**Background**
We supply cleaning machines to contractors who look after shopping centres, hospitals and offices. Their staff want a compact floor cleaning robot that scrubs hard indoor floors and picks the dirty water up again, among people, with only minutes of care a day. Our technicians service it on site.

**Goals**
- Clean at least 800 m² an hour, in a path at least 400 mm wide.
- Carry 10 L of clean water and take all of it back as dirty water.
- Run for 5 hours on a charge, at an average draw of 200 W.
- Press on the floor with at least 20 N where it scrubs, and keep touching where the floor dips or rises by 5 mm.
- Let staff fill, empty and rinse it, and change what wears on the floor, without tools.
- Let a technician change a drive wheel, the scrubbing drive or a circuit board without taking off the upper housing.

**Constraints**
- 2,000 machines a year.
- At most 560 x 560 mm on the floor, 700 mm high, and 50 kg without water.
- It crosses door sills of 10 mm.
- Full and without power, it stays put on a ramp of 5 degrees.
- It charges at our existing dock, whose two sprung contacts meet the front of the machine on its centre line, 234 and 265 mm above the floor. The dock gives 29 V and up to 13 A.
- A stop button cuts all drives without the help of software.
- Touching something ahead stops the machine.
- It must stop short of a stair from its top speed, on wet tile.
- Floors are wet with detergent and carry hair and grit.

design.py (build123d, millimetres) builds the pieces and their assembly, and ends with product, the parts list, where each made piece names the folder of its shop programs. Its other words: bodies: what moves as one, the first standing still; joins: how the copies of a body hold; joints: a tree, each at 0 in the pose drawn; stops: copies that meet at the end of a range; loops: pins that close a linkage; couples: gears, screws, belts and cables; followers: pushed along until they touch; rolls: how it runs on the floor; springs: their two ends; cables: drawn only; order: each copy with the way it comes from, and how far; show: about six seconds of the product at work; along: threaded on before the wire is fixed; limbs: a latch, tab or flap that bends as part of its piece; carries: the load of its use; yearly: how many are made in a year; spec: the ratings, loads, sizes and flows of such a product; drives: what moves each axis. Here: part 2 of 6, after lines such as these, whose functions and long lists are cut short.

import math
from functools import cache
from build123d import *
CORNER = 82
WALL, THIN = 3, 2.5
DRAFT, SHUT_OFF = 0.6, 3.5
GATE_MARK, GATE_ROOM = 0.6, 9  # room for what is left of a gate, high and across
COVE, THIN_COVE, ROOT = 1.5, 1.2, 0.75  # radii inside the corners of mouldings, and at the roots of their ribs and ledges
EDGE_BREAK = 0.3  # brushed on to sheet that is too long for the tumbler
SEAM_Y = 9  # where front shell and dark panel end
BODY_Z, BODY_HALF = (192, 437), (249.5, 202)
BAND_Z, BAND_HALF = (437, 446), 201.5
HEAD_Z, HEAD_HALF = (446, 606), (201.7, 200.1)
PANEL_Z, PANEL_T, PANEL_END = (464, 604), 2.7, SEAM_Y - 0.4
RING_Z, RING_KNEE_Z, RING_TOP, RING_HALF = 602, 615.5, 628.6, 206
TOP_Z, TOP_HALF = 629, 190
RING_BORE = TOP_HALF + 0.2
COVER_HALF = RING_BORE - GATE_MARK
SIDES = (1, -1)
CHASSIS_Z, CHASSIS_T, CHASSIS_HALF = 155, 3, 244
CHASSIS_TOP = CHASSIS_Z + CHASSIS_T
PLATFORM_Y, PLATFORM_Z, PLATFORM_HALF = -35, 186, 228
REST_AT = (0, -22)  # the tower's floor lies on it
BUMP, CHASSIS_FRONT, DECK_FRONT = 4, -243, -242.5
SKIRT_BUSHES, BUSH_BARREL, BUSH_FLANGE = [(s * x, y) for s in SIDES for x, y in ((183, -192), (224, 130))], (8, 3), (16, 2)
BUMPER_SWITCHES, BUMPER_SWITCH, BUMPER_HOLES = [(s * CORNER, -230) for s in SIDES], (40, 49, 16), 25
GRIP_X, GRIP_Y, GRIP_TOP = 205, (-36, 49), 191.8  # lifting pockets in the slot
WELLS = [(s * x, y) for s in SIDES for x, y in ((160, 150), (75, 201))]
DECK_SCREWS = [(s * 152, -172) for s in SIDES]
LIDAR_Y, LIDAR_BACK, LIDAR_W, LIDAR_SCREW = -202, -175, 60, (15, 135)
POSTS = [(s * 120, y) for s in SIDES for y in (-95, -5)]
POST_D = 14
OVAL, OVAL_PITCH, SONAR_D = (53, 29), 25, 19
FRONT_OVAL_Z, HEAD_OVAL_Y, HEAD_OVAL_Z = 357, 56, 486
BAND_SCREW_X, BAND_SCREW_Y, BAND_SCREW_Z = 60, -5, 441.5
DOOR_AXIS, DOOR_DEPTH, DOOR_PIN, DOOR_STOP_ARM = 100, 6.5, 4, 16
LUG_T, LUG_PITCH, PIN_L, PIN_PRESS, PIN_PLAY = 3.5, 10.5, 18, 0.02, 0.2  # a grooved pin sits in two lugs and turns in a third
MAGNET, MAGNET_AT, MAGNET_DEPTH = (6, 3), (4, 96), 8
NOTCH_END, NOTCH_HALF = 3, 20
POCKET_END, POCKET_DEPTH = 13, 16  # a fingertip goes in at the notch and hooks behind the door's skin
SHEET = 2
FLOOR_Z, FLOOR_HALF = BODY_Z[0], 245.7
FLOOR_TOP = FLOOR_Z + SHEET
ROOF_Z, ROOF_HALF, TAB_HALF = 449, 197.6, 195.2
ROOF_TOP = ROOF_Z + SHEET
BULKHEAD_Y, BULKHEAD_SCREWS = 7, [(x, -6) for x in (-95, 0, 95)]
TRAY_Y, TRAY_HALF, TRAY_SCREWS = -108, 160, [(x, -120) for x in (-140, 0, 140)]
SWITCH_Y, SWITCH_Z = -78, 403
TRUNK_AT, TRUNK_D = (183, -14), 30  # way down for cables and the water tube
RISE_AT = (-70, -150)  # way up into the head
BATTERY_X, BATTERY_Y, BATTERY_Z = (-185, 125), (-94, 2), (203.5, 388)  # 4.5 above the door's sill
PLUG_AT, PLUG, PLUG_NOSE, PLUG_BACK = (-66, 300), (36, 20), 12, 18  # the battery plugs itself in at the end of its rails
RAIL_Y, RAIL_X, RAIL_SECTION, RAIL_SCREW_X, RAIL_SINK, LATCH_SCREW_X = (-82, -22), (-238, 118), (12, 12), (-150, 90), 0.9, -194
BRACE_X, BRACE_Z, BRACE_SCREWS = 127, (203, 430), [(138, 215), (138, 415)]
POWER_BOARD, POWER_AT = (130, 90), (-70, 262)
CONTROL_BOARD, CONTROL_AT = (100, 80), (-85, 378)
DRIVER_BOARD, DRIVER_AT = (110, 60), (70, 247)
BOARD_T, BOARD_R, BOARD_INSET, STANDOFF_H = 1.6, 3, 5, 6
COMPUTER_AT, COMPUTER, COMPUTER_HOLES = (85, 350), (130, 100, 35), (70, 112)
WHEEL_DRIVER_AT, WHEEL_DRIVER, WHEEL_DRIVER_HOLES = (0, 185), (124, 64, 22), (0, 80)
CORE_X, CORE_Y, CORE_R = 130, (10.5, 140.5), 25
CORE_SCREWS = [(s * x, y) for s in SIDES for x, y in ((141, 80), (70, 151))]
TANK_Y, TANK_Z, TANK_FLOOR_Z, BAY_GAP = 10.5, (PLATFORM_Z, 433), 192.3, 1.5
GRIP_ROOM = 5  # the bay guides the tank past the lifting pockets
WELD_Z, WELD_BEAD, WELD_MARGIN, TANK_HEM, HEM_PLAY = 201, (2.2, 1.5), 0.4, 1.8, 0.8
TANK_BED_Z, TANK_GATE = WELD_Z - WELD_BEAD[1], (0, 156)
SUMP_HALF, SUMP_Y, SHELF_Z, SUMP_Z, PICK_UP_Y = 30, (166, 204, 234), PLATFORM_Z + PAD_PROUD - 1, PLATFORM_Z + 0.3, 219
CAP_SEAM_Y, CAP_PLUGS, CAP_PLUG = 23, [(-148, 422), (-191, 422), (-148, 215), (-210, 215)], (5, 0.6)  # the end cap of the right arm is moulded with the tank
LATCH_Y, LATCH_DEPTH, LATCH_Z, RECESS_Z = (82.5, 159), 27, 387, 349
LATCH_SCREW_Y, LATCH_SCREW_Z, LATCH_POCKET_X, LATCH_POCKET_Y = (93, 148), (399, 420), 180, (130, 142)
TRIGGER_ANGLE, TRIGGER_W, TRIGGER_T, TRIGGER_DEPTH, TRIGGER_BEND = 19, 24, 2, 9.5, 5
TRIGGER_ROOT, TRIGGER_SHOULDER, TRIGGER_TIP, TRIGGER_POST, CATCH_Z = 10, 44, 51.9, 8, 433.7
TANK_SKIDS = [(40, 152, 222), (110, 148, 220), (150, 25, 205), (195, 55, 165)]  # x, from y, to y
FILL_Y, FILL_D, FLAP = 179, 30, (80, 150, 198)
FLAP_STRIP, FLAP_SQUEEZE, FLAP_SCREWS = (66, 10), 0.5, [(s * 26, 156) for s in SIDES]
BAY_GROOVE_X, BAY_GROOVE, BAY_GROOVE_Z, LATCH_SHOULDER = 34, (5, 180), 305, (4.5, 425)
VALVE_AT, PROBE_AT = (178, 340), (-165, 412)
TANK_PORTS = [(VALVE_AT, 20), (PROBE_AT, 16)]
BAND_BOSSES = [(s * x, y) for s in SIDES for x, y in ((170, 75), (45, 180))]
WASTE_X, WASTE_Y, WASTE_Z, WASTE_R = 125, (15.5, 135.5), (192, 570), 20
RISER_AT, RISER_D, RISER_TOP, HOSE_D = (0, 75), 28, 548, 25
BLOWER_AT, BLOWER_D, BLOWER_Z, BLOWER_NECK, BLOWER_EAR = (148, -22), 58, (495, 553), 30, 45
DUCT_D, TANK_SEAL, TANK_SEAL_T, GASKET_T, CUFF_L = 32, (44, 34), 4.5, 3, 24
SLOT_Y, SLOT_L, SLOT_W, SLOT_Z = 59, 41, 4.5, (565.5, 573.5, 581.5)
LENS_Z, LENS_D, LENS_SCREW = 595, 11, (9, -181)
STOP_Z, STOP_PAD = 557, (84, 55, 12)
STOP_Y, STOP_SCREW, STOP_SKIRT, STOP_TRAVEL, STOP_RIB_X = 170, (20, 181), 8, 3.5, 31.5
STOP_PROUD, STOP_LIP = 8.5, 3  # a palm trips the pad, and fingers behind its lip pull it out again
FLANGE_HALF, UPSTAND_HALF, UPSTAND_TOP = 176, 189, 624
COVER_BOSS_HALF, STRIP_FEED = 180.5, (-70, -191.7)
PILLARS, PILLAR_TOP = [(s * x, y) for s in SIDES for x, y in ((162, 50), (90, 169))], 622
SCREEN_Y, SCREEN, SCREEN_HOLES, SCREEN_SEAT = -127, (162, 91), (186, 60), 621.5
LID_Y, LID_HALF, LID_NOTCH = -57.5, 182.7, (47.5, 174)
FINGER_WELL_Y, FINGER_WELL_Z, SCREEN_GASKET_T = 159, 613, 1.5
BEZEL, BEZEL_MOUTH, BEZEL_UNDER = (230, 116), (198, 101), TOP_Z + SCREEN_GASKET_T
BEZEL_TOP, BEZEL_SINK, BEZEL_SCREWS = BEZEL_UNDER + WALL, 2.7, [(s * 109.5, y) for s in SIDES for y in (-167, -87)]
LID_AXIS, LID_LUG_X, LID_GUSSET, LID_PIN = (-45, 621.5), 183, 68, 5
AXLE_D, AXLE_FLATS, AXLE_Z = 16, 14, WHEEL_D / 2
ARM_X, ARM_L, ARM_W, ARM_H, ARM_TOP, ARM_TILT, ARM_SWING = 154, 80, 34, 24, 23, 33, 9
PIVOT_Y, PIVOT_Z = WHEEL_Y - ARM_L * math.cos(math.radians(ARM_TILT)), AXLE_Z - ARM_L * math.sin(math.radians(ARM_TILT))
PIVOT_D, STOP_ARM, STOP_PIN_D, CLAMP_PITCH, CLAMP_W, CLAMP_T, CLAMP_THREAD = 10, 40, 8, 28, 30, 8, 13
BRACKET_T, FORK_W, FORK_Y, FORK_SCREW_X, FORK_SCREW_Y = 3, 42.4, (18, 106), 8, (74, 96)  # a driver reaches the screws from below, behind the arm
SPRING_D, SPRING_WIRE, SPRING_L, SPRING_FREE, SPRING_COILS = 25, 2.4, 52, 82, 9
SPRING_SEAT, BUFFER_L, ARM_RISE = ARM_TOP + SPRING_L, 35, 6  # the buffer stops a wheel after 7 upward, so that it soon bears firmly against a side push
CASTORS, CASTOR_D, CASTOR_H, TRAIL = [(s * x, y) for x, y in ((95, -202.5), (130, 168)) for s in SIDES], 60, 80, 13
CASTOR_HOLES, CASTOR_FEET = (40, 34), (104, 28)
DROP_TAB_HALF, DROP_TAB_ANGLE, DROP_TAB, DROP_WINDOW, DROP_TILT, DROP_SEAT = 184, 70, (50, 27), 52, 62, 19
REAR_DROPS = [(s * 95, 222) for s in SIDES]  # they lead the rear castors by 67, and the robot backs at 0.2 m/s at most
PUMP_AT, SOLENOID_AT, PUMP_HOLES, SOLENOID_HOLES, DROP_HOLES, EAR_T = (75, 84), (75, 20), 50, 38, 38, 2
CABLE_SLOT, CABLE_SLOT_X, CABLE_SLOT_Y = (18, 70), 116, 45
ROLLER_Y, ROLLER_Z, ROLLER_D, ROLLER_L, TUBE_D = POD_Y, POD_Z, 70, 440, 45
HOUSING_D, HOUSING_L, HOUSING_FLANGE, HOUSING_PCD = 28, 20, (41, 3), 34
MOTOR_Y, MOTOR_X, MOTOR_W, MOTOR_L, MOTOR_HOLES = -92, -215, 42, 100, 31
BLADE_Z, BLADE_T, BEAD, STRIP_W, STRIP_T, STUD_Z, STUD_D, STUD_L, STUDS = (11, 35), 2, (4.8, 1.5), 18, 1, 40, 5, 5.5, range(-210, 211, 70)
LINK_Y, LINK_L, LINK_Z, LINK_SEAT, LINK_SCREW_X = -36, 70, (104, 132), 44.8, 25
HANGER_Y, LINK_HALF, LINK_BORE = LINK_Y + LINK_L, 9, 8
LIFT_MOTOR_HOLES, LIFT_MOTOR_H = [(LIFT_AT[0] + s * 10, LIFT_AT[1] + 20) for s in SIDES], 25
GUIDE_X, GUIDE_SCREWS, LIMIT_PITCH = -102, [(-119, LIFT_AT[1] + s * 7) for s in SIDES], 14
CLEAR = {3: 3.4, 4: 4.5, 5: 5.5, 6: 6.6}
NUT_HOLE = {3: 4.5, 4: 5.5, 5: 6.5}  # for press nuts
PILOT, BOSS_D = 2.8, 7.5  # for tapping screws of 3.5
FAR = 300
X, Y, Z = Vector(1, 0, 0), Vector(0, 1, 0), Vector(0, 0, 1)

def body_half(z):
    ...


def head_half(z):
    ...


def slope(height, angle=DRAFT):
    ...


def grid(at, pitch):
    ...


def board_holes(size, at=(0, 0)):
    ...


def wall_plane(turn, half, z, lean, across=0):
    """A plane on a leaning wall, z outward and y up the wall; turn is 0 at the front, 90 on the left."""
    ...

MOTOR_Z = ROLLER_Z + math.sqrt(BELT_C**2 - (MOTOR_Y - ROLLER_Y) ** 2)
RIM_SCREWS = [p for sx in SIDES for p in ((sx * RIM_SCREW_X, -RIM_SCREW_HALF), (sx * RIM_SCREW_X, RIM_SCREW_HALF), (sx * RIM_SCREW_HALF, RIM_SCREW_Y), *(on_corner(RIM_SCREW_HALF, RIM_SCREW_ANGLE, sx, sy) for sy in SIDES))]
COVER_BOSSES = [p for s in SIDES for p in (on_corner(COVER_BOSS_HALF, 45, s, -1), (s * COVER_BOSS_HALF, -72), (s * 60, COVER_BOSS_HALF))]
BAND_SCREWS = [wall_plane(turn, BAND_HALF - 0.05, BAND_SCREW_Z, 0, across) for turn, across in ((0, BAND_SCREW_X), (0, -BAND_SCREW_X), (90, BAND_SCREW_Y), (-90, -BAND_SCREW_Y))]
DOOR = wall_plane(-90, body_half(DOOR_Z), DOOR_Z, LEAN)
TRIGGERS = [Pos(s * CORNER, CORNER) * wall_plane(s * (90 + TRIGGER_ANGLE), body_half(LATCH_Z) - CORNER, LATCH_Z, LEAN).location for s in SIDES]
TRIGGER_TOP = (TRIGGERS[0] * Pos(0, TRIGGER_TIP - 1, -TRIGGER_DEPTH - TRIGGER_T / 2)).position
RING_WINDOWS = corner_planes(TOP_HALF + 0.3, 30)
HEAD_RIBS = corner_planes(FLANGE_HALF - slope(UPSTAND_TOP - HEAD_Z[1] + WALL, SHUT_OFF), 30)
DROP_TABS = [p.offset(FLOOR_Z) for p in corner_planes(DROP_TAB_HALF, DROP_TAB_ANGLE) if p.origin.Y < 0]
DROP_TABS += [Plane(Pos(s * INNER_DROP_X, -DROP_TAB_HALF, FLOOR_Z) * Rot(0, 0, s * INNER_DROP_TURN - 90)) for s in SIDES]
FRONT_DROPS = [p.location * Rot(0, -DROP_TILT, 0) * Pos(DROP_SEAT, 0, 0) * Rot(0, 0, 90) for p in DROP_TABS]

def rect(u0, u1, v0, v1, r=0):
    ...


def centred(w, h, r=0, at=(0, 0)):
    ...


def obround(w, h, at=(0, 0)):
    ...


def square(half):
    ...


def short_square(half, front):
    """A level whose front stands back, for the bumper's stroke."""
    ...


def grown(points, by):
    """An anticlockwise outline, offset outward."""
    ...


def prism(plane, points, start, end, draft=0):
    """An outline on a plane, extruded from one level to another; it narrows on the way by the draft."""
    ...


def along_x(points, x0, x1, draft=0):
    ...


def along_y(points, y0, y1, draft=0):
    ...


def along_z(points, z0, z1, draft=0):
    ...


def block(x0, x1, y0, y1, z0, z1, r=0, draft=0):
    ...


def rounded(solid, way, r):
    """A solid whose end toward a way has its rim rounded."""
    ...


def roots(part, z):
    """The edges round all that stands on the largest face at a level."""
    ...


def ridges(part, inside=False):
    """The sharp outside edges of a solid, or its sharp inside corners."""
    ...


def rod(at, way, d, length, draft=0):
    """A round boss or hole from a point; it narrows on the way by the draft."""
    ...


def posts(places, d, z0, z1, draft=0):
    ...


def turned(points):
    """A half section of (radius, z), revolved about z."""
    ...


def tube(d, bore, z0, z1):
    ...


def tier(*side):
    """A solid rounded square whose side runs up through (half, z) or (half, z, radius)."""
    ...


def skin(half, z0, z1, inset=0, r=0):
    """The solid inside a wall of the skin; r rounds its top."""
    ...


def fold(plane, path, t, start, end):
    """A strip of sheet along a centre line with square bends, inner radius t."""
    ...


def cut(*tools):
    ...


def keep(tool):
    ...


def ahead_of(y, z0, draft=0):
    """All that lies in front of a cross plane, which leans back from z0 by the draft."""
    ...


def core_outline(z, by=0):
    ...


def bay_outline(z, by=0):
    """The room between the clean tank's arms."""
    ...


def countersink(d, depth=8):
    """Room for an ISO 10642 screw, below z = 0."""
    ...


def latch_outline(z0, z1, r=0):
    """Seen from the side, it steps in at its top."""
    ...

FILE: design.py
def grip_recess(side, by=0):
    """The notch for latch and fingers, open at the top."""
    z0, z1 = RECESS_Z - by, TANK_Z[1] + 5
    with BuildPart() as notch:
        if by:
            add(block(*sorted((side * CORNER, side * FAR)), LATCH_Y[0] - by, LATCH_Y[1] + by, z0, z1, draft=-DRAFT))
        else:
            add(along_x(grown(rect(*LATCH_Y, z0, z1), -0.3), side * 130, side * FAR, -DRAFT))
        cut(skin(body_half, z0 - 5, z1 + 5, LATCH_DEPTH + by))
        back = notch.faces().filter_by(GeomType.CONE).edges()
        fillet(back.sort_by(Axis.Y)[-1] if by else back, THIN_COVE + by)
        if not by:
            keep(along_x(grown(latch_outline(z0, z1, 4), -0.3), side * 130, side * FAR, -DRAFT))
    return notch.part


def corner_x(y, z, inset):
    """How far out the rear left corner of the body stands."""
    return CORNER + math.sqrt((body_half(z) - inset - CORNER) ** 2 - (y - CORNER) ** 2)


def latch_screws(side):
    """Where each screw's head bears."""
    return [Vector(side * (corner_x(y + 3.6, z, 0) - 3.6), y, z) for y in LATCH_SCREW_Y for z in LATCH_SCREW_Z]


def flap_outline(by=0):
    return grown(rect(-FLAP[0] / 2, FLAP[0] / 2, *FLAP[1:], 5), by)


@cache
def tank_body(inset):
    """The tank's outside, or with an inset its inside."""
    z0, z1 = TANK_Z[0] - bool(inset), TANK_Z[1] - inset
    with BuildPart() as tank:
        add(skin(body_half, z0, z1, inset, 0 if inset else 4))
        cut(ahead_of(TANK_Y + inset, z0, DRAFT), along_z(bay_outline(z0 - 1, inset), z0 - 1, z1 + 1, -DRAFT))
        upright = [e for e in tank.edges().filter_by(GeomType.LINE) if e.length > 200 and e.center().Y < TANK_Y + 8 and abs(e.center().X) < 2 * CORNER]
        fillet(upright, 8 - inset)
        if not inset:
            fillet([e for e in tank.faces().sort_by(Axis.Z)[-1].edges() if e.center().Y < TANK_Y + 8 or (abs(e.center().X) < CORE_X + 8 and e.center().Y < CORE_Y[1] + 8)], WALL)
        cut([grip_recess(s, inset) for s in SIDES])
        cut(along_z(flap_outline(0.4 + inset), z1 - THIN, z1 + 1, -1))
    return tank.part


def tank_room():
    with BuildPart() as room:
        add(tank_body(WALL))
        fillet(ridges(room.part).filter_by(lambda e: e.center().Z > TANK_Z[0]), THIN_COVE)
        keep(within_bead(WELD_BEAD[0] + WELD_MARGIN, *TANK_Z))
    return room.part


def grip_notches():
    return [block(*sorted((s * (GRIP_X - GRIP_ROOM), s * FAR)), 0, GRIP_Y[1] + 1.5, TANK_Z[0] - 1, TANK_FLOOR_Z, draft=5) for s in SIDES]


def bay_grooves(reach):
    wall = wall_plane(0, -bay_outline(BAY_GROOVE_Z)[2][1], BAY_GROOVE_Z, DRAFT)
    return [along_y(obround(*BAY_GROOVE, (s * BAY_GROOVE_X, BAY_GROOVE_Z)), FAR, -3 * FAR) & prism(wall, centred(FAR, FAR), -0.8, reach) for s in SIDES]


def tank_face(z):
    return TANK_Y + slope(z - TANK_Z[0])


def within_bead(inset, z0, z1):
    """An upright block whose side lies so far inside the outer edge of the floor's bead."""
    return along_z(square(body_half(WELD_Z) - TANK_HEM - HEM_PLAY - inset + slope(WELD_Z - z0)), z0, z1, DRAFT)


def tank_slice(inset, z0, z1):
    """The plan of the tank's floor."""
    return tank_body(WELD_MARGIN + inset) & within_bead(inset, z0, z1)


def sump(inset, top):
    y0, y1, y2 = SUMP_Y
    side = [(y0 - 12, SHELF_Z + 20), (y0 + 8, SHELF_Z), (y1, SHELF_Z), (y1 + 2, SUMP_Z), (y2 - 1, SUMP_Z), (y2, SHELF_Z + 20)]
    with BuildPart() as well:
        add(along_x(grown(side, -inset), -FAR, FAR))
        keep(block(inset - SUMP_HALF, SUMP_HALF - inset, 0, FAR, SUMP_Z - 1, top, draft=-2))
        fillet(ridges(well.part).filter_by(lambda e: e.center().Z < top - 1), THIN_COVE + THIN - inset)
    return well.part


def grip_bevel(side):
    """It blends the floor of the fingers' recess into the skin."""
    z0, z1 = RECESS_Z - 4, RECESS_Z + 1
    edge = tier((FAR, z0 - 3), (FAR, z0), (body_half(z0) + 1, z0), (body_half(z0) - 3, z0 + 3, 6), (body_half(z0) - 12, RECESS_Z), (body_half(z0) - 13, z1 + 3))
    return along_x(rect(LATCH_Y[0] + 2, LATCH_Y[1] - 2, z0, z1), side * 130, side * FAR, -DRAFT) - edge


def cap_marks(reach):
    """The plugs on the right arm's end."""
    return [rod((x, tank_face(z) + CAP_PLUG[1], z), -Y, CAP_PLUG[0], reach) for x, z in CAP_PLUGS]


def cap_seam():
    vee = [(-0.4, CAP_SEAM_Y), (0.4, CAP_SEAM_Y - 1.4), (0.4, CAP_SEAM_Y + 1.4)]
    return [Pos(-CORE_X - BAY_GAP, 0, TANK_Z[0]) * Rot(0, -DRAFT, 0) * along_z(vee, 0, FAR), Pos(-CORE_X, 0, TANK_Z[1]) * Rot(0, -90, 0) * along_z(vee, 0, FAR)]


def make_clean_tank():
    z0, z1 = TANK_Z
    with BuildPart() as tank:
        add(tank_body(0))
        add([rod(at - X * s * THIN, X * -s, BOSS_D - 0.7, s * at.X - corner_x(at.Y, at.Z, LATCH_DEPTH) + 4, -DRAFT) for s in SIDES for at in latch_screws(s)])
        cut(tank_room())
        cut([rod(at - X * s * THIN, X * -s, PILOT + 0.1, s * at.X - corner_x(at.Y, at.Z, LATCH_DEPTH) - 4, 0.5) for s in SIDES for at in latch_screws(s)])
        cut(skin(body_half, z0 - 1, WELD_Z, TANK_HEM, ROOT))
        cut(grip_notches(), [grip_bevel(s) for s in SIDES], cap_marks(WALL), cap_seam())
        with BuildPart(mode=Mode.SUBTRACT):  # the shoulders beside each latch are cored out from above
            add(block(-FAR, FAR, LATCH_Y[0] + 0.6, LATCH_Y[1] - 0.6, LATCH_SHOULDER[1] - 2, z1 + 1, draft=-DRAFT))
            cut(skin(body_half, LATCH_Z, z1 + 5, LATCH_DEPTH - 0.5))
            keep(along_z(square(body_half(z1) - WALL - 0.5), LATCH_SHOULDER[1] - 3, z1 + 2, -DRAFT))
        add(posts(FLAP_SCREWS, BOSS_D - 0.5, z1 - THIN - 1, z1 - 12.5, 1))
        cut(posts([(0, FILL_Y)], FILL_D, z1 - 8, z1), posts(FLAP_SCREWS, PILOT + 0.1, z1 - THIN, z1 - 10.5, 0.5), bay_grooves(1))
        cut([rod((x, 0, z), Y, d, 20) for (x, z), d in TANK_PORTS])
    return tank.part


def make_clean_tank_floor():
    """Its bead is drawn as it stands after welding."""
    under = TANK_BED_Z - WALL
    with BuildPart() as floor:
        add(tank_slice(0, TANK_FLOOR_Z, WELD_Z))
        cut(rounded(tank_slice(WELD_BEAD[0], TANK_FLOOR_Z, under), Z, THIN_COVE), tank_slice(WELD_BEAD[0], TANK_BED_Z, WELD_Z))
        add(sump(0, TANK_BED_Z))
        add(posts([TANK_GATE], 12, TANK_BED_Z, WELD_Z, 45))
        cut(sump(THIN, WELD_Z))
        add([block(s * x - 1.1, s * x + 1.1, y0, y1, under, TANK_Z[0], draft=1) for s in SIDES for x, y0, y1 in TANK_SKIDS])  # they carry the water's weight
        fillet(roots(floor.part, under), ROOT)
    return floor.part


def make_fill_flap():
    top = TANK_Z[1]
    with BuildPart() as flap:
        add(along_z(flap_outline(), top - THIN, top))
        add(Pos(0, FILL_Y, top) * turned([(FILL_D / 2 - 2, -1), (FILL_D / 2 + 0.35, -1), (FILL_D / 2 + 0.35, -5.5), (FILL_D / 2 - 0.5, -8), (FILL_D / 2 - 1.8, -8)]))
        cut(along_z(centred(24, 8, 3, (0, FLAP[2])), top - 3, top - 1.2))  # nail notch
        cut(posts([(0, FILL_Y)], 6, top, top - 0.8, 45))
        cut(posts([(0, FILL_Y)], 1.5, top - THIN, top))  # lets air in as the pump draws
        cut(posts(FLAP_SCREWS, 3.9, top - THIN, top))
    return flap.part


def make_flap_strip():
    """It clamps the flap's front edge, about which the flap bends open."""
    with BuildPart() as strip:
        with BuildSketch():
            RectangleRounded(*FLAP_STRIP, 2)
            with Locations(*[(x, 0) for x, _ in FLAP_SCREWS]):
                Circle(3.9 / 2, mode=Mode.SUBTRACT)
        extrude(amount=STRIP_T)
    return strip.part


TRIGGER_HEEL = [(TRIGGER_ROOT - THIN, -TRIGGER_DEPTH - TRIGGER_T), (TRIGGER_ROOT - THIN - 0.5, -2 * THIN)]


def make_tank_trigger():
    """The fingers in the grip squeeze it toward the plate; z outward from the skin and y up the wall"""
    w, post, back = TRIGGER_W / 2, TRIGGER_POST / 2, -TRIGGER_DEPTH - TRIGGER_T
    side = [(w, TRIGGER_ROOT - 1), (w, TRIGGER_SHOULDER, 4), (post, TRIGGER_SHOULDER, 2), (post, TRIGGER_TIP)]
    with BuildPart() as trigger:
        add(along_x([(0.5, -THIN), (TRIGGER_ROOT - 0.5, -THIN), (TRIGGER_ROOT, -TRIGGER_DEPTH), (TRIGGER_ROOT, back), *TRIGGER_HEEL, (0.5, -2 * THIN)], -w, w))
        add(along_z(side + [(-u, *rest) for u, *rest in side[::-1]], back, -TRIGGER_DEPTH))
        keep(TRIGGERS[0].inverse() * skin(body_half, LATCH_Z - 10, ROOF_Z, THIN))
        keep(block(-w, w, -FAR, FAR, back, 0, draft=1))
    return trigger.part


def make_left_tank_latch():
    """The plate over the grip; the notch in its top ends the trigger's stroke."""
    z0, z1 = LATCH_Z, TANK_Z[1]
    with BuildPart() as latch:
        add(skin(body_half, z0, z1))
        cut(skin(body_half, z0 - 1, z1 + 1, THIN))
        keep(along_x(latch_outline(z0 - 1, z1 + 1), CORNER, FAR))
        with BuildPart() as top:
            add(along_x(rect(LATCH_Y[0] + LATCH_SHOULDER[0] + 1, LATCH_Y[1] - LATCH_SHOULDER[0] - 1, z1 - 2.3, z1 + 2), BODY_HALF[1] + 1, 140, DRAFT))
            keep(skin(body_half, z0, z1, 1))
            cut(along_z(square(body_half(z1) - LATCH_DEPTH + 2), z0, z1), along_x(rect(TRIGGER_TOP.Y - 5.2, TRIGGER_TOP.Y + 6.8, z0, z1 + 1), TRIGGER_TOP.X + 6.3, 140, -DRAFT))
            cut(along_x(rect(*LATCH_POCKET_Y, z0, z1 + 1), LATCH_POCKET_X, 140, -DRAFT))
        with BuildPart() as wells:
            add([rod(at - X * THIN, X, 11.5, 16, -1) for at in latch_screws(1)])
            keep(skin(body_half, z0, z1, 1))
        cut([rod(at, X, 7.2, 16, -1) for at in latch_screws(1)], [rod(at - X * 6, X, 3.9, 7) for at in latch_screws(1)])
    return latch.part


def make_right_tank_latch():
    with BuildPart() as latch:
        add(make_left_tank_latch().mirror(Plane.YZ))
    return latch.part


def make_core():
    """The black well that holds the waste tank."""
    z0, z1 = PLATFORM_Z, ROOF_TOP + WALL
    with BuildPart() as core:
        add(rounded(along_z(core_outline(z0), z0, z1, -DRAFT), -Z, COVE + WALL))
        add(along_z([(-CORE_X - 18, 40, 8), (CORE_X + 18, 40, 8), (CORE_X + 18, CORE_Y[1] + 17, 58), (-CORE_X - 18, CORE_Y[1] + 17, 58)], ROOF_TOP, z1))
        fillet([e for e in core.edges().filter_by_position(Axis.Z, ROOF_TOP - 0.01, ROOF_TOP + 0.01) if abs(e.center().X) < CORE_X + 5 and e.center().Y < CORE_Y[1] + 5], ROOT)
        cut(rounded(along_z(core_outline(z0 + WALL, -WALL), z0 + WALL, z1 + 1, -DRAFT), -Z, COVE))
        add([along_z(centred(2, 90, 0, (s * x, RISER_AT[1])), z0 + 1, WASTE_Z[0]) for s in SIDES for x in (45, 100)])  # the tank stands on them
        fillet(roots(core.part, z0 + WALL), ROOT)
        add(rod((*RISER_AT, z0), -Z, HOSE_D + 0.6, 24, 1))
        fillet(roots(core.part, z0), COVE)
        cut(rod((*RISER_AT, z0 + WALL), -Z, HOSE_D - 4.4, 28, 1), posts(CORE_SCREWS, CLEAR[4], ROOF_TOP, z1))
    return core.part


# ---- Head


def head_windows(side):
    """The oval and the three slots of one side."""
    rib = along_x(rect(SLOT_Y - 0.8, SLOT_Y + 0.8, *HEAD_Z), side * 190, side * (head_half(SLOT_Z[1]) - 1.2))
    slots = [along_x(obround(SLOT_L, SLOT_W, (SLOT_Y, z)), side * 194, side * 230) - rib for z in SLOT_Z]
    return [along_x(obround(OVAL[0] + 0.5, OVAL[1] + 0.5, (HEAD_OVAL_Y, HEAD_OVAL_Z)), side * 196, side * 230), *slots]


def rear_windows():
    return [along_y(obround(OVAL[0] + 0.5, OVAL[1] + 0.5, (0, HEAD_OVAL_Z)), 196, 230), along_y(grown(centred(*STOP_PAD, (0, STOP_Z)), 0.6 - STOP_LIP), head_half(STOP_Z) - STOP_SKIRT - STOP_TRAVEL, 230)]


def panel_recess(y, z1, r):
    """The room ahead of y and outside the wall that the dark panel lies on, with its edges on that wall rounded."""
    with BuildPart() as recess:
        add(ahead_of(y, PANEL_Z[0], DRAFT))
        cut(block(-FAR, FAR, -FAR - 1, FAR, 0, PANEL_Z[0]), skin(head_half, HEAD_Z[0], z1, PANEL_T, COVE + WALL))
        fillet([e for e in recess.edges() if all(max(abs(v.X), abs(v.Y)) < HEAD_HALF[0] for v in e.vertices())], r)
    return recess.part


def head_room(inset):
    """The inside of the head's wall, which is set back behind the dark panel."""
    z0, z1, r = HEAD_Z[0] - 1, HEAD_Z[1] - inset, COVE + WALL - inset
    with BuildPart() as room:
        add(skin(head_half, z0, z1, inset, r))
        cut(ahead_of(SEAM_Y + inset, PANEL_Z[0], DRAFT))
        fillet(room.faces().sort_by(Axis.Y)[0].edges().sort_by(Axis.Z)[1:], THIN_COVE)
        add(skin(head_half, z0, z1, inset + PANEL_T, r))
        add(skin(head_half, z0, PANEL_Z[0] - inset, inset, COVE))
    return room.part


def head_mouth(over=0):
    return along_z(square(FLANGE_HALF), HEAD_Z[1] - WALL, UPSTAND_TOP + over, SHUT_OFF)


def make_head_shell():
    z0, z1 = HEAD_Z
    with BuildPart() as shell:
        add(skin(head_half, z0, z1, 0, COVE + WALL))
        cut(panel_recess(SEAM_Y, z1, ROOT))
        add(tier((UPSTAND_HALF, z1), (UPSTAND_HALF - 0.2, UPSTAND_TOP)))  # carries the LED strip and the ring
        fillet(roots(shell.part, z1), ROOT)
        cut(head_room(WALL), tier((UPSTAND_HALF - THIN, z1, THIN_COVE), (UPSTAND_HALF - THIN + 0.2, UPSTAND_TOP + 1)))
        add([prism(p, rect(-1, UPSTAND_HALF - FLANGE_HALF + 0.3, -1.4, 1.4), z1, UPSTAND_TOP, DRAFT) for p in HEAD_RIBS])
        fillet(shell.edges(Select.NEW).filter_by(lambda e: e.center().Z < UPSTAND_TOP - 1), ROOT)
        # the stop pad lands on two ribs, so that a blow doesn't reach its switch
        add([block(s * STOP_RIB_X - 1.6, s * STOP_RIB_X + 1.6, STOP_SCREW[1], head_half(z1) - 0.7, z1 - THIN, STOP_Z - STOP_PAD[1] / 2 - 10, draft=DRAFT) for s in SIDES])
        fillet(shell.edges(Select.NEW), ROOT)
        cut(head_mouth(), *(head_windows(s) for s in SIDES), rear_windows())
        cut([block(*sorted((s * (HEAD_HALF[0] - 0.6), s * FAR)), SEAM_Y - 1.1, SEAM_Y - 0.3, z0, PANEL_Z[0], draft=-DRAFT) for s in SIDES])  # the panel's seam runs on down to the band
        cut(rod((0, -190, LENS_Z), -Y, LENS_D, 15), posts(COVER_BOSSES, 3.9, z1 - WALL, z1), posts([STRIP_FEED], 3.9, z1 - WALL - COVE, z1))
        cut(posts(grid((0, LENS_SCREW[1]), (2 * LENS_SCREW[0], 0)) + grid((0, STOP_SCREW[1]), (2 * STOP_SCREW[0], 0)), CLEAR[3], z1 - WALL, z1))
    return shell.part


def lens_notch():
    return along_y(rect(-LENS_D / 2, LENS_D / 2, LENS_Z - LENS_D / 2, PANEL_Z[1] + 20, LENS_D / 2), -190, -FAR)


def make_dark_panel():
    with BuildPart() as panel:
        add(skin(head_half, *PANEL_Z))
        keep(panel_recess(PANEL_END, TOP_Z, ROOT + 0.25))
        cut(lens_notch())
    return panel.part


def make_light_ring():
    seat = TOP_Z - THIN
    with BuildPart() as ring:
        add(tier((RING_HALF, RING_Z), (RING_HALF - 0.3, RING_KNEE_Z, 9), (TOP_HALF + 1.7, RING_TOP)))
        cut(tier((RING_HALF - THIN, RING_Z - 1), (RING_HALF - THIN - 0.3, RING_KNEE_Z - 1.1, 6.5), (TOP_HALF + 3.1, UPSTAND_TOP, THIN)))
        cut(tier((RING_BORE, seat, GATE_MARK), (RING_BORE, TOP_Z)), along_z(square(LID_HALF + 3.6), RING_Z, TOP_Z))
        cut([prism(p, rect(-6, 0, -4, 4), UPSTAND_TOP - 1, TOP_Z) for p in RING_WINDOWS])  # gaps in the lip
    return ring.part


def lid_outline(half, front):
    return [(-half, front, 2), (half, front, 2), (half, half, half - CORNER), (-half, half, half - CORNER)]


def hinge_lug(x0, x1, points):
    return along_x(points, x0, x1) & block(x0, x1, -FAR, FAR, TOP_Z - 1, 600, draft=1)


def finger_well(by):
    """Under the lid's notch, so that a fingertip gets below its edge"""
    return rounded(along_z(grown(rect(-LID_NOTCH[0], LID_NOTCH[0], FINGER_WELL_Y, LID_HALF + 0.7, 3), by), TOP_Z - THIN, FINGER_WELL_Z - by, 1), -Z, THIN_COVE + by)


def make_screen_bezel():
    """Four screws from above hold it on the cover; the screen is screwed to it from below"""
    at = (0, SCREEN_Y)
    with BuildPart() as bezel:
        add(rounded(along_z(centred(*BEZEL, 10, at), TOP_Z, BEZEL_TOP, 1), Z, 1))
        cut(along_z(grown(centred(*BEZEL, 10, at), -THIN), TOP_Z, BEZEL_UNDER, DRAFT))
        cut(along_z(centred(*SCREEN, 2, at), BEZEL_UNDER, BEZEL_TOP + 1, -12))
        add(posts(grid(at, SCREEN_HOLES), BOSS_D, BEZEL_UNDER, SCREEN_SEAT, DRAFT) + posts(BEZEL_SCREWS, 10, BEZEL_UNDER, TOP_Z, DRAFT))
        cut(posts(grid(at, SCREEN_HOLES), PILOT, SCREEN_SEAT, BEZEL_UNDER - 0.3))
        cut(posts(BEZEL_SCREWS, 7.2, BEZEL_TOP, BEZEL_TOP - BEZEL_SINK), posts(BEZEL_SCREWS, 3.9, TOP_Z, BEZEL_TOP))
    return bezel.part


def make_bezel_gasket():
    """It seals the cover's mouth, and is drawn as squeezed from 2"""
    with BuildPart() as gasket:
        with BuildSketch():
            RectangleRounded(BEZEL_MOUTH[0] + 9, BEZEL_MOUTH[1] + 9, 4)
            RectangleRounded(BEZEL_MOUTH[0] + 1, BEZEL_MOUTH[1] + 1, 4, mode=Mode.SUBTRACT)
        extrude(amount=SCREEN_GASKET_T)
    return gasket.part


def make_screen_gasket():
    """It seals the screen's window"""
    with BuildPart() as gasket:
        with BuildSketch():
            RectangleRounded(SCREEN[0] + 8, SCREEN[1] + 8, 3)
            RectangleRounded(*SCREEN, 2, mode=Mode.SUBTRACT)
        extrude(amount=SCREEN_GASKET_T)
    return gasket.part


def make_top_cover(drilled=True):
    under, (ay, az) = TOP_Z - THIN, LID_AXIS
    with BuildPart() as cover:
        add(along_z(square(COVER_HALF), under, TOP_Z))
        add(along_z(lid_outline(LID_HALF + 3.3, LID_Y - 1.2), UPSTAND_TOP, under))
        cut(along_z(lid_outline(LID_HALF + 0.7, LID_Y - 1.2), under, TOP_Z))
        cut(block(-LID_HALF - 0.7, LID_HALF + 0.7, LID_Y - 1.2, ay + 7, UPSTAND_TOP, under))
        cut(along_z([(-151, 2, 20), (40, 2, 5), (80, ay, 0), (175.5, ay, 0), (175.5, 8, 10), (151, 26, 10), (151, 153, 12), (-151, 153, 12)], UPSTAND_TOP, under))  # for the waste tank
        add(finger_well(2.2))
        cut(finger_well(0))
        cut(along_z(centred(*BEZEL_MOUTH, 4, (0, SCREEN_Y)), under, TOP_Z + 1, -DRAFT))
        for s in SIDES:  # beams in which the lid's pins turn
            cut(block(*sorted((s * 167, s * (LID_HALF + 0.7))), ay, ay + LID_GUSSET + 2, UPSTAND_TOP, under))
            add(hinge_lug(*sorted((s * (LID_LUG_X + 0.2), s * (LID_LUG_X + 3.4))), [(-80, under), (-79, HEAD_Z[1] + 1, 2), (ay + 25, HEAD_Z[1] + 1, 20), (70, UPSTAND_TOP - 4), (71, under)]))
        add(posts(COVER_BOSSES, BOSS_D, under, HEAD_Z[1], DRAFT) + posts(BEZEL_SCREWS, BOSS_D, under, TOP_Z - 10.5, DRAFT))
        cut(*(posts([(x, y)], PILOT + 0.1, HEAD_Z[1], (under if y < LID_Y else UPSTAND_TOP) - 0.3, 0.5) for x, y in COVER_BOSSES))
        cut(posts(BEZEL_SCREWS, PILOT + 0.1, TOP_Z, TOP_Z - 8.5, 0.5))  # blind, so that no water gets in
        cut([rod(p.offset(UPSTAND_TOP).origin, Z, GATE_ROOM, GATE_MARK, 10) for p in HEAD_RIBS if p.origin.Y > LID_Y])  # pockets over the head shell's gates
        add(posts(PILLARS, 12, UPSTAND_TOP, PILLAR_TOP))
        cut([Pos(x, y, under) * countersink(4) for x, y in PILLARS])
        if drilled:
            cut([rod((s * LID_LUG_X, ay, az), X * s, LID_PIN + PIN_PLAY, LUG_T) for s in SIDES])
    return cover.part


def make_lid(drilled=True):
    under, (ay, az) = TOP_Z - THIN, LID_AXIS
    with BuildPart() as lid:
        add(along_z(lid_outline(LID_HALF, LID_Y), under, TOP_Z))
        cut(block(-LID_NOTCH[0], LID_NOTCH[0], LID_NOTCH[1], FAR, under, TOP_Z, 6))
        add([along_z(centred(240, 1.6, 0, (0, y)), under, under - 6, 1) for y in (20, 75, 130)])  # ribs
        add([along_z(centred(1.6, 120, 0, (x, 75)), under, under - 5.5, 1) for x in (-110, -37, 37, 110)])
        gusset = [(ay - 5.6, under + 1), (ay - 5, az - 5.5, 4.5), (ay + 20, az - 5.5, 20), (ay + LID_GUSSET, under - 1), (ay + LID_GUSSET + 0.1, under + 1)]
        add([hinge_lug(*sorted((s * (x - LUG_T), s * x)), gusset) for s in SIDES for x in (LID_LUG_X - 0.4, LID_LUG_X - 0.4 - LUG_PITCH)])
        add(along_z(centred(2 * LID_LUG_X - 4, 1.8, 0, (0, ay + 4)), under, az - 3, 1))
        if drilled:
            cut([rod((s * LID_LUG_X, ay, az), X * -s, LID_PIN - PIN_PRESS, PIN_L) for s in SIDES])
    return lid.part


def make_stop_pad():
    """z outward from the head's rear wall."""
    back = STOP_PROUD - THIN
    with BuildPart() as pad:
        add(along_z(centred(*STOP_PAD), back, STOP_PROUD, 1))
        fillet(pad.faces().sort_by(Axis.Z)[-1].edges(), 1.5)
        add(along_z(grown(centred(*STOP_PAD), -STOP_LIP), back, -STOP_SKIRT, DRAFT))
        fillet(roots(pad.part, back), ROOT)
        cut(rounded(along_z(grown(centred(*STOP_PAD), -STOP_LIP - 1.8), back, -STOP_SKIRT, -DRAFT), Z, ROOT))
        add(rod((0, 0, back), -Z, 13.6, 12, DRAFT))  # sits on the switch's plunger
        fillet(roots(pad.part, back), ROOT)
        cut(rod((0, 0, back), -Z, 10.05, 12, -0.55))
    return pad.part


# ---- Chassis and tower


def pair(at, pitch):
    return grid(at, (pitch, 0))


FORK_SCREWS = [p for s in SIDES for y in FORK_SCREW_Y for p in pair((s * ARM_X, y), 2 * FORK_SCREW_X)]
CASTOR_SCREWS = [p for at in CASTORS for p in grid(at, CASTOR_FEET)]
BUMPER_SCREWS = [p for at in BUMPER_SWITCHES for p in pair(at, BUMPER_HOLES)]
HANGER_SCREWS = pair((0, HANGER_Y), 2 * LINK_SCREW_X)

UNIT_SCREWS = pair(PUMP_AT, PUMP_HOLES) + pair(SOLENOID_AT, SOLENOID_HOLES) + grid(WHEEL_DRIVER_AT, WHEEL_DRIVER_HOLES) + [p for at in REAR_DROPS for p in pair(at, DROP_HOLES)]
RAIL_SCREWS = [(x, y) for y in RAIL_Y for x in RAIL_SCREW_X]
LATCH_SCREW = (LATCH_SCREW_X, RAIL_Y[0])
BLOWER_SCREWS = grid(BLOWER_AT, (0, 2 * BLOWER_EAR))
TRAY_STANDOFFS = board_holes(POWER_BOARD, POWER_AT) + board_holes(CONTROL_BOARD, CONTROL_AT) + board_holes(DRIVER_BOARD, DRIVER_AT)
TRAY_WAY_AT, TRAY_WAY, RISE = (-8, 408), (30, 50), (70, 22)
RISE_COLLAR = 10  # what drips in round the lid runs off the roof's edges, and not down on to the boards


def holes_in_y(places, d, y0, y1):
    return [rod((x, y0, z), Y, d, y1 - y0) for x, z in places]


def holes_in_x(places, d, x0, x1):
    return [rod((x0, y, z), X, d, x1 - x0) for y, z in places]


def make_chassis():
    """All that hangs under it is screwed on from below."""
    z0, z1, t = CHASSIS_Z, CHASSIS_TOP, CHASSIS_T
    with BuildPart() as chassis:
        add(along_z(short_square(CHASSIS_HALF, CHASSIS_FRONT), z0, z1))
        cut(block(-LIDAR_W / 2 - 2, LIDAR_W / 2 + 2, -FAR, LIDAR_BACK + 10, z0, z1, 2))
        add(fold(Plane.YZ, [(LIDAR_BACK + 12, z0 + t / 2), (LIDAR_BACK + t / 2, z0 + t / 2), (LIDAR_BACK + t / 2, LIDAR_SCREW[1] - 10)], t, -25, 25))
        cut(holes_in_y(pair((0, LIDAR_SCREW[1]), 2 * LIDAR_SCREW[0]), CLEAR[4], LIDAR_BACK, LIDAR_BACK + t))
        cut(posts(RIM_SCREWS + DECK_SCREWS + WELLS, NUT_HOLE[4], z0, z1), posts(UNIT_SCREWS, 3, z0, z1))
        cut(posts([BLOWER_AT], DUCT_D - 4, z0, z1))  # the damp exhaust leaves under the robot
        cut(posts(HANGER_SCREWS + LIFT_MOTOR_HOLES + GUIDE_SCREWS + BUMPER_SCREWS + SKIRT_BUSHES, 4, z0, z1), posts(POSTS, CLEAR[6], z0, z1))
        cut(posts(FORK_SCREWS + CASTOR_SCREWS, NUT_HOLE[5], z0, z1), posts([RISER_AT], 38, z0, z1))
        cut([along_z(obround(*CABLE_SLOT, (s * CABLE_SLOT_X, CABLE_SLOT_Y)), z0, z1) for s in SIDES])
    return chassis.part


def spacer(d, length, thread, depth):
    """Round bar, tapped from both ends."""
    r, bore, tip = d / 2, (thread - PITCH[thread]) / 2, depth + 4
    end = [(0, tip + 0.6 * bore), (bore, tip), (bore, depth), (thread / 2, depth), (thread / 2, 0), (r - 0.4, 0), (r, 0.4)]
    with BuildPart() as post:
        add(turned(end + [(u, length - v) for u, v in end[::-1]]))
    return post.part


PITCH = {3: 0.5, 4: 0.7, 5: 0.8, 6: 1}
POST = (POST_D, FLOOR_Z - CHASSIS_TOP, 6, 10)
PILLAR = (10, PILLAR_TOP - ROOF_TOP, 4, 9)


def make_post():
    return spacer(*POST)


def make_pillar():
    return spacer(*PILLAR)


def make_tower_floor(brushed=True):
    """Four lanced tabs aim the front drop sensors through their openings."""
    z0, z1, (w, reach), a = FLOOR_Z, FLOOR_TOP, DROP_TAB, math.radians(DROP_TILT)
    u, v = reach * math.cos(a), reach * math.sin(a)
    tab = [(-8, 0), (0, 0, 2 * SHEET), (u, v), (u - SHEET * math.sin(a), v + SHEET * math.cos(a)), (-SHEET * math.tan(a / 2), SHEET, SHEET), (-8, SHEET)]
    with BuildPart() as floor:
        add(along_z([(-FLOOR_HALF, -FLOOR_HALF, FLOOR_HALF - CORNER), (FLOOR_HALF, -FLOOR_HALF, FLOOR_HALF - CORNER), (FLOOR_HALF, BULKHEAD_Y, 2), (-FLOOR_HALF, BULKHEAD_Y, 2)], z0, z1))
        if brushed:
            chamfer(floor.faces().filter_by(Plane.XY).edges(), EDGE_BREAK)
        cut(posts(BULKHEAD_SCREWS + TRAY_SCREWS + RAIL_SCREWS + [LATCH_SCREW], NUT_HOLE[4], z0, z1), posts(POSTS, CLEAR[6], z0, z1))
        cut(posts([BLOWER_AT], DUCT_D + 0.6, z0, z1), posts([TRUNK_AT], TRUNK_D, z0, z1))
        cut(posts([REST_AT], GATE_ROOM, z0, z1))  # over the deck's sprue
        cut(block(-FAR, 11 - FLOOR_HALF, -FAR, 8 - DOOR_AXIS, z0, z1, 2))  # for the door's lower lug
        cut([prism(p, rect(-5, DROP_WINDOW, -w / 2 - 2 * SHEET, w / 2 + 2 * SHEET), 0, SHEET) for p in DROP_TABS])
        add([p.location * along_y(tab, -w / 2, w / 2) for p in DROP_TABS])
        cut([at * hole for at in FRONT_DROPS for hole in posts(pair((0, 0), DROP_HOLES), NUT_HOLE[3], 0, SHEET)])
    return floor.part


def make_bulkhead():
    low, high, y = FLOOR_TOP + 2 * SHEET, ROOF_Z - 2 * SHEET, BULKHEAD_Y - SHEET / 2
    waist = BODY_Z[1] - 4
    side = [(body_half(low) - 4.5, low), (body_half(waist) - 4.5, waist), (TAB_HALF - 1, waist), (TAB_HALF - 1, high)]
    with BuildPart() as bulkhead:
        add(along_y(side + [(-x, z) for x, z in side[::-1]], BULKHEAD_Y - SHEET, BULKHEAD_Y))
        add(fold(Plane.YZ, [(-14, FLOOR_TOP + 1), (y, FLOOR_TOP + 1), (y, ROOF_Z - 1), (-14, ROOF_Z - 1)], SHEET, -110, 110))
        cut(along_y(rect(-100, 100, 225, 420, 20), 0, 10), holes_in_y([VALVE_AT, PROBE_AT], 16, 0, 10), holes_in_y(BRACE_SCREWS, CLEAR[4], 0, 10))
        cut(posts(BULKHEAD_SCREWS, CLEAR[4], FLOOR_TOP, low), posts(BULKHEAD_SCREWS, NUT_HOLE[4], high, ROOF_Z))
        cut(prism(DOOR, centred(30, 2 * NOTCH_HALF + 12), 0, -POCKET_DEPTH - 4))
        # the tab that the door's magnet draws to
        cut(prism(DOOR, centred(30, 22, 0, (0, MAGNET_AT[1])), 0, -MAGNET_DEPTH - 7))
        edge = Plane(DOOR.origin, x_dir=DOOR.x_dir, z_dir=DOOR.y_dir)
        add(fold(edge, [(-y, MAGNET_DEPTH + 9), (-y, MAGNET_DEPTH + 1), (MAGNET_AT[0] + 7, MAGNET_DEPTH + 1)], SHEET, MAGNET_AT[1] - 8, MAGNET_AT[1] + 8))
    return bulkhead.part


def make_board_tray():
    low, high, y, edge = FLOOR_TOP + 2 * SHEET, ROOF_Z - 2 * SHEET, TRAY_Y + SHEET / 2, -TRAY_HALF + SHEET / 2
    with BuildPart() as tray:
        add(along_y(rect(2 * SHEET - TRAY_HALF, TRAY_HALF, low, high), TRAY_Y, TRAY_Y + SHEET))
        add(fold(Plane.YZ, [(TRAY_Y - 20, FLOOR_TOP + 1), (y, FLOOR_TOP + 1), (y, ROOF_Z - 1), (TRAY_Y - 20, ROOF_Z - 1)], SHEET, -150, 150))
        add(fold(Plane.XY, [(edge + 10, y), (edge, y), (edge, SWITCH_Y + 20)], SHEET, SWITCH_Z - 14, SWITCH_Z + 14))
        cut(along_x(centred(26, 18, 1, (SWITCH_Y, SWITCH_Z)), -TRAY_HALF, -TRAY_HALF + SHEET))
        cut(along_y(obround(*TRAY_WAY, TRAY_WAY_AT), TRAY_Y, TRAY_Y + SHEET), holes_in_y(BRACE_SCREWS, CLEAR[4], TRAY_Y, TRAY_Y + SHEET))
        cut(holes_in_y(TRAY_STANDOFFS, NUT_HOLE[3], TRAY_Y, TRAY_Y + SHEET), holes_in_y(grid(COMPUTER_AT, COMPUTER_HOLES), NUT_HOLE[4], TRAY_Y, TRAY_Y + SHEET))
        cut(posts(TRAY_SCREWS, CLEAR[4], FLOOR_TOP, low), posts(TRAY_SCREWS, NUT_HOLE[4], high, ROOF_Z))
    return tray.part


def make_tower_brace():
    """It ties tray and bulkhead against a push at the head; its tab holds the battery's far end down."""
    x, toe, y0, y1 = BRACE_X + SHEET / 2, BRACE_SCREWS[0][0] + 8, TRAY_Y + 1.5 * SHEET, BULKHEAD_Y - 1.5 * SHEET
    middle, tab = (y0 + y1) / 2, BATTERY_Z[1] + 1 + SHEET / 2
    with BuildPart() as brace:
        add(fold(Plane.XY, [(toe, y0), (x, y0), (x, y1), (toe, y1)], SHEET, *BRACE_Z))
        cut(along_x(rect(middle - 26, middle + 26, tab - 7, tab + 26), BRACE_X, BRACE_X + SHEET), holes_in_y(BRACE_SCREWS, NUT_HOLE[4], TRAY_Y, BULKHEAD_Y))
        cut(along_x(grown(centred(*PLUG, 2, PLUG_AT), 0.4), BRACE_X, BRACE_X + SHEET))
        add(fold(Plane.XZ, [(x, tab - 10), (x, tab), (x - 20, tab)], SHEET, -middle - 20, -middle + 20))
    return brace.part


def make_tower_top():
    z0, z1, tab = ROOF_Z, ROOF_TOP, TAB_HALF - BAND_HALF + 0.05 - SHEET / 2
    with BuildPart() as top:
        add(along_z(square(ROOF_HALF), z0, z1))
        cut(along_z(core_outline(z1, 0.8), z0, z1), along_z(obround(*RISE, RISE_AT), z0, z1), posts([BLOWER_AT], DUCT_D + 0.6, z0, z1))
        for p in BAND_SCREWS:
            across = Plane(p.origin, x_dir=p.z_dir, z_dir=-p.x_dir)
            cut(prism(p, centred(20, 30), tab - 6, 0))
            add(fold(across, [(tab - 8, z0 + 1 - BAND_SCREW_Z), (tab, z0 + 1 - BAND_SCREW_Z), (tab, -6)], SHEET, -7, 7))
            cut(rod(p.origin, -p.z_dir, NUT_HOLE[3], 12))
        cut(posts(BULKHEAD_SCREWS + TRAY_SCREWS + PILLARS, CLEAR[4], z0, z1), posts(BAND_BOSSES, 3.9, z0, z1), posts(CORE_SCREWS + BLOWER_SCREWS, NUT_HOLE[4], z0, z1))
    return top.part


def make_battery_rail():
    w, h = RAIL_SECTION
    with BuildPart() as rail:
        add(block(*RAIL_X, -w / 2, w / 2, -h / 2, h / 2))
        cut([Pos(x, 0, h / 2 - RAIL_SINK) * countersink(4, h) for x in RAIL_SCREW_X], posts([(LATCH_SCREW_X, 0)], CLEAR[4], -h, h))
    return rail.part


def make_stop_bracket():
    z, y = HEAD_Z[1] - WALL - SHEET / 2, STOP_Y + SHEET / 2
    with BuildPart() as bracket:
        add(fold(Plane.YZ, [(STOP_SCREW[1] + 8, z), (y, z), (y, STOP_Z - 16)], SHEET, -28, 28))
        cut(holes_in_y([(0, STOP_Z)], 16.2, STOP_Y, STOP_Y + SHEET), posts(pair((0, STOP_SCREW[1]), 2 * STOP_SCREW[0]), NUT_HOLE[3], z - 1, z + 1))
    return bracket.part


def board(size):
    with BuildPart() as bare:
        with BuildSketch():
            RectangleRounded(*size, BOARD_R)
            with Locations(*board_holes(size)):
                Circle(1.6, mode=Mode.SUBTRACT)
        extrude(amount=BOARD_T)
    return bare.part


def make_power_board():
    return board(POWER_BOARD)


def make_controller_board():
    return board(CONTROL_BOARD)


def make_cleaning_driver_board():
    return board(DRIVER_BOARD)


# ---- Running gear


ARM_SOLE = [(-ARM_H / 2 - 1, -3), (-4, -ARM_H / 2), (ARM_L - 30, -ARM_H / 2), (ARM_L - 23, 0.5 - AXLE_FLATS / 2), (ARM_L + 22, 0.5 - AXLE_FLATS / 2)]
CLAMP_SCREWS = grid((0, ARM_L), (0, CLAMP_PITCH))


def under_arm():
    return along_x([(-FAR, -FAR), (FAR, -FAR), (FAR, ARM_SOLE[-1][1]), *ARM_SOLE[-2::-1], (-FAR, ARM_SOLE[0][1])], -FAR, FAR)


def axle_notch():
    return along_z(centred(ARM_W + 6, AXLE_D + 1.9, 0, (0, ARM_L)), -ARM_H / 2, AXLE_FLATS / 2, SHUT_OFF)


def make_wheel_arm(drilled=True):
    """A channel, open below and deepest over the axle; the origin is on the pivot and the axle lies toward +y."""
    w, h, (tail, sole), wall, guide, swing = ARM_W / 2, ARM_H / 2, ARM_SOLE[-1], 4, 18.4, math.radians(ARM_RISE)
    rise = (SPRING_SEAT - BUFFER_L - (ARM_L + guide / 2 - 0.2) * math.sin(swing)) / math.cos(swing) - ARM_TOP

    def back(inset):
        return along_x([(inset - h, -h - 1), (FAR, -h - 1), (FAR, ARM_TOP - inset), (ARM_L - 22, ARM_TOP - inset, 20), (inset - h + 1, h - inset, 11 - inset)], -ARM_W, ARM_W)

    with BuildPart() as arm:
        add(block(-w, w, -ARM_H, tail, -h, ARM_TOP + 1, 5, 1.2))
        keep(back(0))
        with BuildPart(mode=Mode.SUBTRACT):
            add(block(-w + wall, w - wall, -ARM_H, tail - wall, -h, ARM_TOP, 2.5, 2.2))
            keep(back(wall))
            cut([along_z(centred(ARM_W, 4.5, 0, (0, y)), ARM_TOP, -2, 2.2) for y in (18, 52)])  # ribs
        add(rod((0, ARM_L, ARM_TOP), Z, guide, rise, 1.2))  # guides the spring and meets the buffer
        cut(rod((0, ARM_L, ARM_TOP - wall), Z, 12, rise, 2.2))
        add(along_z(centred(4.5, CLAMP_PITCH, 0, (0, ARM_L)), ARM_TOP - 1, 0, 2.2))  # the axle's middle seat
        add(along_z(centred(4.5 + 2 * slope(rise, 2.2), 14, 0, (0, ARM_L)), ARM_TOP + rise - 1, ARM_TOP - 1, 2.2))
        add([along_z(centred(12.5, 12.5, 5.5, at), ARM_TOP - 1, sole - 1, 2) for at in CLAMP_SCREWS])
        cut(under_arm(), axle_notch(), posts(CLAMP_SCREWS, 6.4, ARM_TOP + 1, h - 1.5, 2))
        if drilled:
            cut(holes_in_x([(0, 0)], PIVOT_D + 2, -w, w), holes_in_x([(STOP_ARM, 0)], STOP_PIN_D - 0.03, -w, w))
            cut(posts(CLAMP_SCREWS, 5, sole, sole + CLAMP_THREAD), posts(CLAMP_SCREWS, 4.2, sole, h))
        else:
            cut(posts(CLAMP_SCREWS, 3.8, sole, sole + CLAMP_THREAD + 2, 2))
    return arm.part


def make_axle_clamp():
    with BuildPart() as clamp:
        with BuildSketch():
            RectangleRounded(CLAMP_W, CLAMP_PITCH + 15, 3)
            with GridLocations(0, CLAMP_PITCH, 1, 2):
                Circle(CLEAR[5] / 2, mode=Mode.SUBTRACT)
        extrude(amount=CLAMP_T)
    return clamp.part


def on_arm(u, v, *radius):
    """A point of the arm's side view, in the cheek's."""
    a = math.radians(ARM_TILT)
    return u * math.cos(a) - v * math.sin(a), u * math.sin(a) + v * math.cos(a), *radius


SEAT_HALF, TENON_HALF = 17, 8


def arm_cheek(side, brow):
    """An arm swings between a left and a right cheek; the origin is on the pivot."""
    x, top, t, lobe = side * (FORK_W - BRACKET_T) / 2, CHASSIS_Z - PIVOT_Z, BRACKET_T, ARM_H / 2 + 0.5
    y0, y1 = (y - PIVOT_Y for y in FORK_Y)
    drop = STOP_ARM * math.sin(math.radians(ARM_SWING)) + STOP_PIN_D / 2
    edge = [(-lobe, -lobe, 12), (9, -lobe, 12), on_arm(56, -17, 8), on_arm(58, 34, 15), (y1, top - 18, 8), (y1, top - 2 * t), (y0, top - 2 * t), *brow, (-lobe, 70, 10)]
    with BuildPart() as cheek:
        add(along_x(edge, x - t / 2, x + t / 2))
        add(fold(Plane.XZ, [(side * 0.5, top - t / 2), (x, top - t / 2), (x, top - 3 * t)], t, -y1, -y0))
        cut(holes_in_x([(0, 0)], PIVOT_D, -FORK_W, FORK_W), along_x([on_arm(*p) for p in rect(STOP_ARM - 5, STOP_ARM + 4.4, -drop, drop + 2, 4)], -FORK_W, FORK_W))
        cut(posts([(side * FORK_SCREW_X, y - PIVOT_Y) for y in FORK_SCREW_Y], CLEAR[5], top - t, top))
    return cheek.part


def make_left_arm_cheek():
    """Its tab seats the spring and the buffer, and ends in a tenon that the right cheek carries."""
    x, t, v = (FORK_W - BRACKET_T) / 2, BRACKET_T, SPRING_SEAT
    with BuildPart() as seat:
        add(fold(Plane.XZ, [(x, v - 2 * t), (x, v + t / 2), (-FORK_W / 2, v + t / 2)], t, -ARM_L - SEAT_HALF, -ARM_L + SEAT_HALF))
        cut([block(-FORK_W, t - FORK_W / 2 + 0.3, *sorted((ARM_L + s * TENON_HALF, ARM_L + s * FORK_W)), v, v + t) for s in SIDES])
        cut(posts([(0, ARM_L)], NUT_HOLE[4], v, v + t))
    with BuildPart() as cheek:
        add(arm_cheek(1, [on_arm(ARM_L + SEAT_HALF + t, v - t), on_arm(ARM_L - SEAT_HALF, v - t)]))
        add(Rot(ARM_TILT, 0, 0) * seat.part)
    return cheek.part


def make_right_arm_cheek():
    t, v = BRACKET_T, SPRING_SEAT
    with BuildPart() as cheek:
        add(arm_cheek(-1, [on_arm(ARM_L + SEAT_HALF + t, v), on_arm(ARM_L + TENON_HALF + 5, v + t + 5, 3), on_arm(ARM_L - TENON_HALF - 5, v + t + 5, 3)]))
        cut(along_x([on_arm(*p) for p in grown(rect(ARM_L - TENON_HALF, ARM_L + TENON_HALF, v, v + t), 0.3)], -FORK_W, 0))
    return cheek.part


PIN_SECTION = [(0, 2), (6.5, 2), (7, 1.5), (7, 0), (PIVOT_D / 2 - 0.02, 0), (PIVOT_D / 2 - 0.02, -FORK_W - 3), (PIVOT_D / 2 - 0.8, -FORK_W - 3.8), (0, -FORK_W - 3.8)]
PIN_GROOVE = (8, -FORK_W - 1.2, -FORK_W - 0.1)  # for a DIN 6799 clip of 8


def make_arm_pin():
    with BuildPart() as pin:
        add(turned(PIN_SECTION))
        cut(tube(20, *PIN_GROOVE))
    return pin.part


def make_wheel_spring():
    return tube(SPRING_D, SPRING_D - 2 * SPRING_WIRE, 0, SPRING_L)


def make_castor_bracket():
    x, low, high, t = LIDAR_W / 2 + 7.5, CASTOR_H + BRACKET_T / 2, CHASSIS_Z - BRACKET_T / 2, BRACKET_T
    foot = CASTOR_FEET[0] / 2 + 9
    with BuildPart() as bracket:
        add(fold(Plane.XZ, [(-foot, high), (-x, high), (-x, low), (x, low), (x, high), (foot, high)], t, -24, 24))
        keep(block(-foot, foot, -24, 24, 0, CHASSIS_Z, 8))
        cut(posts(grid((0, 0), CASTOR_HOLES), CLEAR[5], CASTOR_H, CASTOR_H + t), posts(grid((0, 0), CASTOR_FEET), CLEAR[5], CHASSIS_Z - t, CHASSIS_Z))
    return bracket.part


# ---- Cleaning head and lift

HOUSING_SCREWS = grid((ROLLER_Y, ROLLER_Z), (0, HOUSING_PCD))
LINK_SCREWS = pair((0, LINK_Y), 2 * LINK_SCREW_X)
MOTOR_SCREWS = grid((MOTOR_Y, MOTOR_Z), (MOTOR_HOLES, MOTOR_HOLES))[1:]  # the motor's fourth hole lies behind the belt
